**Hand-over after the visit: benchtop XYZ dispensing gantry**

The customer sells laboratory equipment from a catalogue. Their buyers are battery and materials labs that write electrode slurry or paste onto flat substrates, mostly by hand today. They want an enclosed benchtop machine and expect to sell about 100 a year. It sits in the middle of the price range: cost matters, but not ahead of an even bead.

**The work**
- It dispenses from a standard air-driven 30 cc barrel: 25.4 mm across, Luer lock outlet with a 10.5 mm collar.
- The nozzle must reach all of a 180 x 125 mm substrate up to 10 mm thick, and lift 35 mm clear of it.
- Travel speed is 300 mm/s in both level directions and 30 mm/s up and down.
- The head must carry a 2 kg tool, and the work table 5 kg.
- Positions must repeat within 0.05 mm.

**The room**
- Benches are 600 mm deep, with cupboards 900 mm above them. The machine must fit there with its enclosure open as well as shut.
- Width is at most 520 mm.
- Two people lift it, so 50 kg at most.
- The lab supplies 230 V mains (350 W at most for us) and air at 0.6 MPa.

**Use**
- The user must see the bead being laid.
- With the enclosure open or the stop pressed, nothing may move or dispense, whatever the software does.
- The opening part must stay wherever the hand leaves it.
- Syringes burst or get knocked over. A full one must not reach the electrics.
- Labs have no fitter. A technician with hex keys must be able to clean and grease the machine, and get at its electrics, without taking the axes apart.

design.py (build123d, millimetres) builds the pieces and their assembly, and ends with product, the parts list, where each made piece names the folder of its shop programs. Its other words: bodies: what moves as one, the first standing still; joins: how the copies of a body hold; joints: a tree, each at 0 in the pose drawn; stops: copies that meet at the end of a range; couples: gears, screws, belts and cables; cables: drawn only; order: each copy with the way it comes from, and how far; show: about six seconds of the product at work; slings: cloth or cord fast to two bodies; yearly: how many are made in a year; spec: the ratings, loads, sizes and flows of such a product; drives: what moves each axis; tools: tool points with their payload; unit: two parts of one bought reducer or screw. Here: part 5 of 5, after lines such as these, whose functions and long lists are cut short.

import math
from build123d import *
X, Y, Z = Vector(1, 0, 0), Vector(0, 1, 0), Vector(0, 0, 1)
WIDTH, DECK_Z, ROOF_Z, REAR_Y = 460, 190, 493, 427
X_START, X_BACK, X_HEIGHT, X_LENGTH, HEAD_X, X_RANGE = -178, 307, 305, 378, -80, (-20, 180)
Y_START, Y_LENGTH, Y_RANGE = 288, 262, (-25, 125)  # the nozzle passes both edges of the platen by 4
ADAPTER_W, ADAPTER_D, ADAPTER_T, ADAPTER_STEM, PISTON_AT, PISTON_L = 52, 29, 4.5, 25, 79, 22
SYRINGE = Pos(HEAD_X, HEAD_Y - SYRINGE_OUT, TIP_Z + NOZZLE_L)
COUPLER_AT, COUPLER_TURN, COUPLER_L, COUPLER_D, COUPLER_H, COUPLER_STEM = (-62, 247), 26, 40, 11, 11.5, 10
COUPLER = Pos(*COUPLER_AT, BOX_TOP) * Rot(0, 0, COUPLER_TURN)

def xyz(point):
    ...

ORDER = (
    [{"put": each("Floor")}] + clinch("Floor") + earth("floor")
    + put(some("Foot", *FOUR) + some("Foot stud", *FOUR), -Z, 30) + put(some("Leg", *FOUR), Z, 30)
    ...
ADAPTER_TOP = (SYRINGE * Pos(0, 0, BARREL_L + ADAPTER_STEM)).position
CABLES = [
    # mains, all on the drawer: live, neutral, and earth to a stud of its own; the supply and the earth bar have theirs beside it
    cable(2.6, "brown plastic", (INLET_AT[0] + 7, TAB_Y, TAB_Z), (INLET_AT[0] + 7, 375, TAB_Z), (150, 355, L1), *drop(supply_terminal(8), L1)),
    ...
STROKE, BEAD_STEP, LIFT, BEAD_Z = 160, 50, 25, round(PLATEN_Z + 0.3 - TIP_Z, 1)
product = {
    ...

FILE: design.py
    # 230 V mains, 2 A: switched inlet with a T4A fuse in the live core -> power supply. Mains stays on the drawer.
    #   Earth: inlet -> its own stud on the drawer; two more studs -> supply and earth bar -> one wire each to floor, rear wall, shells, front panel and base plate.
    # 24 V, 14.6 A from the power supply by 2.5 mm2 to the fuse block: X 5 A, Y 5 A, Z 3 A (0.75 mm2 each), the relay's coil 1 A and the board 2 A (0.5 mm2).
    #   The board takes 1 A for touch screen, fan, air valve, home sensors and hood switch; these four NPN switches reach the processor through optocouplers.
    # 24 V drive rail, 7.5 A peak, from the fuses through three of the safety relay's 8 A contacts: X and Y drivers (3 A each), Z driver (1.5 A).
    #   Its fourth contact carries the air valve's 24 V; without it the valve shuts off the air and vents the barrel. Its NC contact reports to the board.
    #   Emergency stop and guard switch lie in series in both of the relay's channels: either cuts drives and air, whatever the processor does.
    #   The hood switch in the pillar only lets the board tell an open hood from an emergency stop, so that it keeps the job.
    #   Each driver has a motor cable, an encoder cable and a step, direction and alarm cable from the board. No axis needs a brake: the Z screw locks itself.
    # 5 V, 0.5 A from the board's converter: processor, pressure sensor, start and pause buttons, USB.
    #   Their leads end in JST PH plugs, the valve's in a VH plug and the other JST leads in XH: none fits a socket of another pin-out.
    # Air, 0.6 MPa: inlet -> filter -> regulator -> pressure sensor -> valve -> drag chain -> coupler -> syringe.
    "cables": CABLES,
    "order": ORDER,
    "show": [{"move": {"z": BEAD_Z}, "seconds": 0.3}, {"move": {"x": STROKE}, "seconds": 0.9, "steady": True},
             {"move": {"y": BEAD_STEP}, "seconds": 0.4}, {"move": {"x": 0}, "seconds": 0.9, "steady": True},
             {"move": {"y": 2 * BEAD_STEP}, "seconds": 0.4}, {"move": {"x": STROKE}, "seconds": 0.9, "steady": True},
             {"move": {"z": LIFT}, "seconds": 1}, {"move": {"x": X_RANGE[1], "y": Y_RANGE[1]}, "seconds": 0.3},
             {"move": {"x": X_RANGE[0], "y": Y_RANGE[0]}, "seconds": 1.1}, {"move": {"x": 0, "y": 0, "z": 0}, "seconds": 0.9}],
    "spec": {"grams": 42000,
             "size": [WIDTH, None, None], "volts": 230, "watts": 350,
             "flows": [{"of": "air", "bar": 6, "in": xyz((COUPLER * Pos(0, 0, -11)).position),
                 "out": xyz((COUPLER * Pos(0, 7 - COUPLER_L, COUPLER_H)).position), "bore": 3},
                       {"of": "air", "bar": 6, "in": xyz(ADAPTER_TOP - Z), "out": xyz((SYRINGE * Pos(0, 0, PISTON_AT + PISTON_L)).position), "bore": 2.5}],
             "mates": [["Motor slide-1", "NEMA 23"], ["Coupling housing-1", "NEMA 23"]]},
}
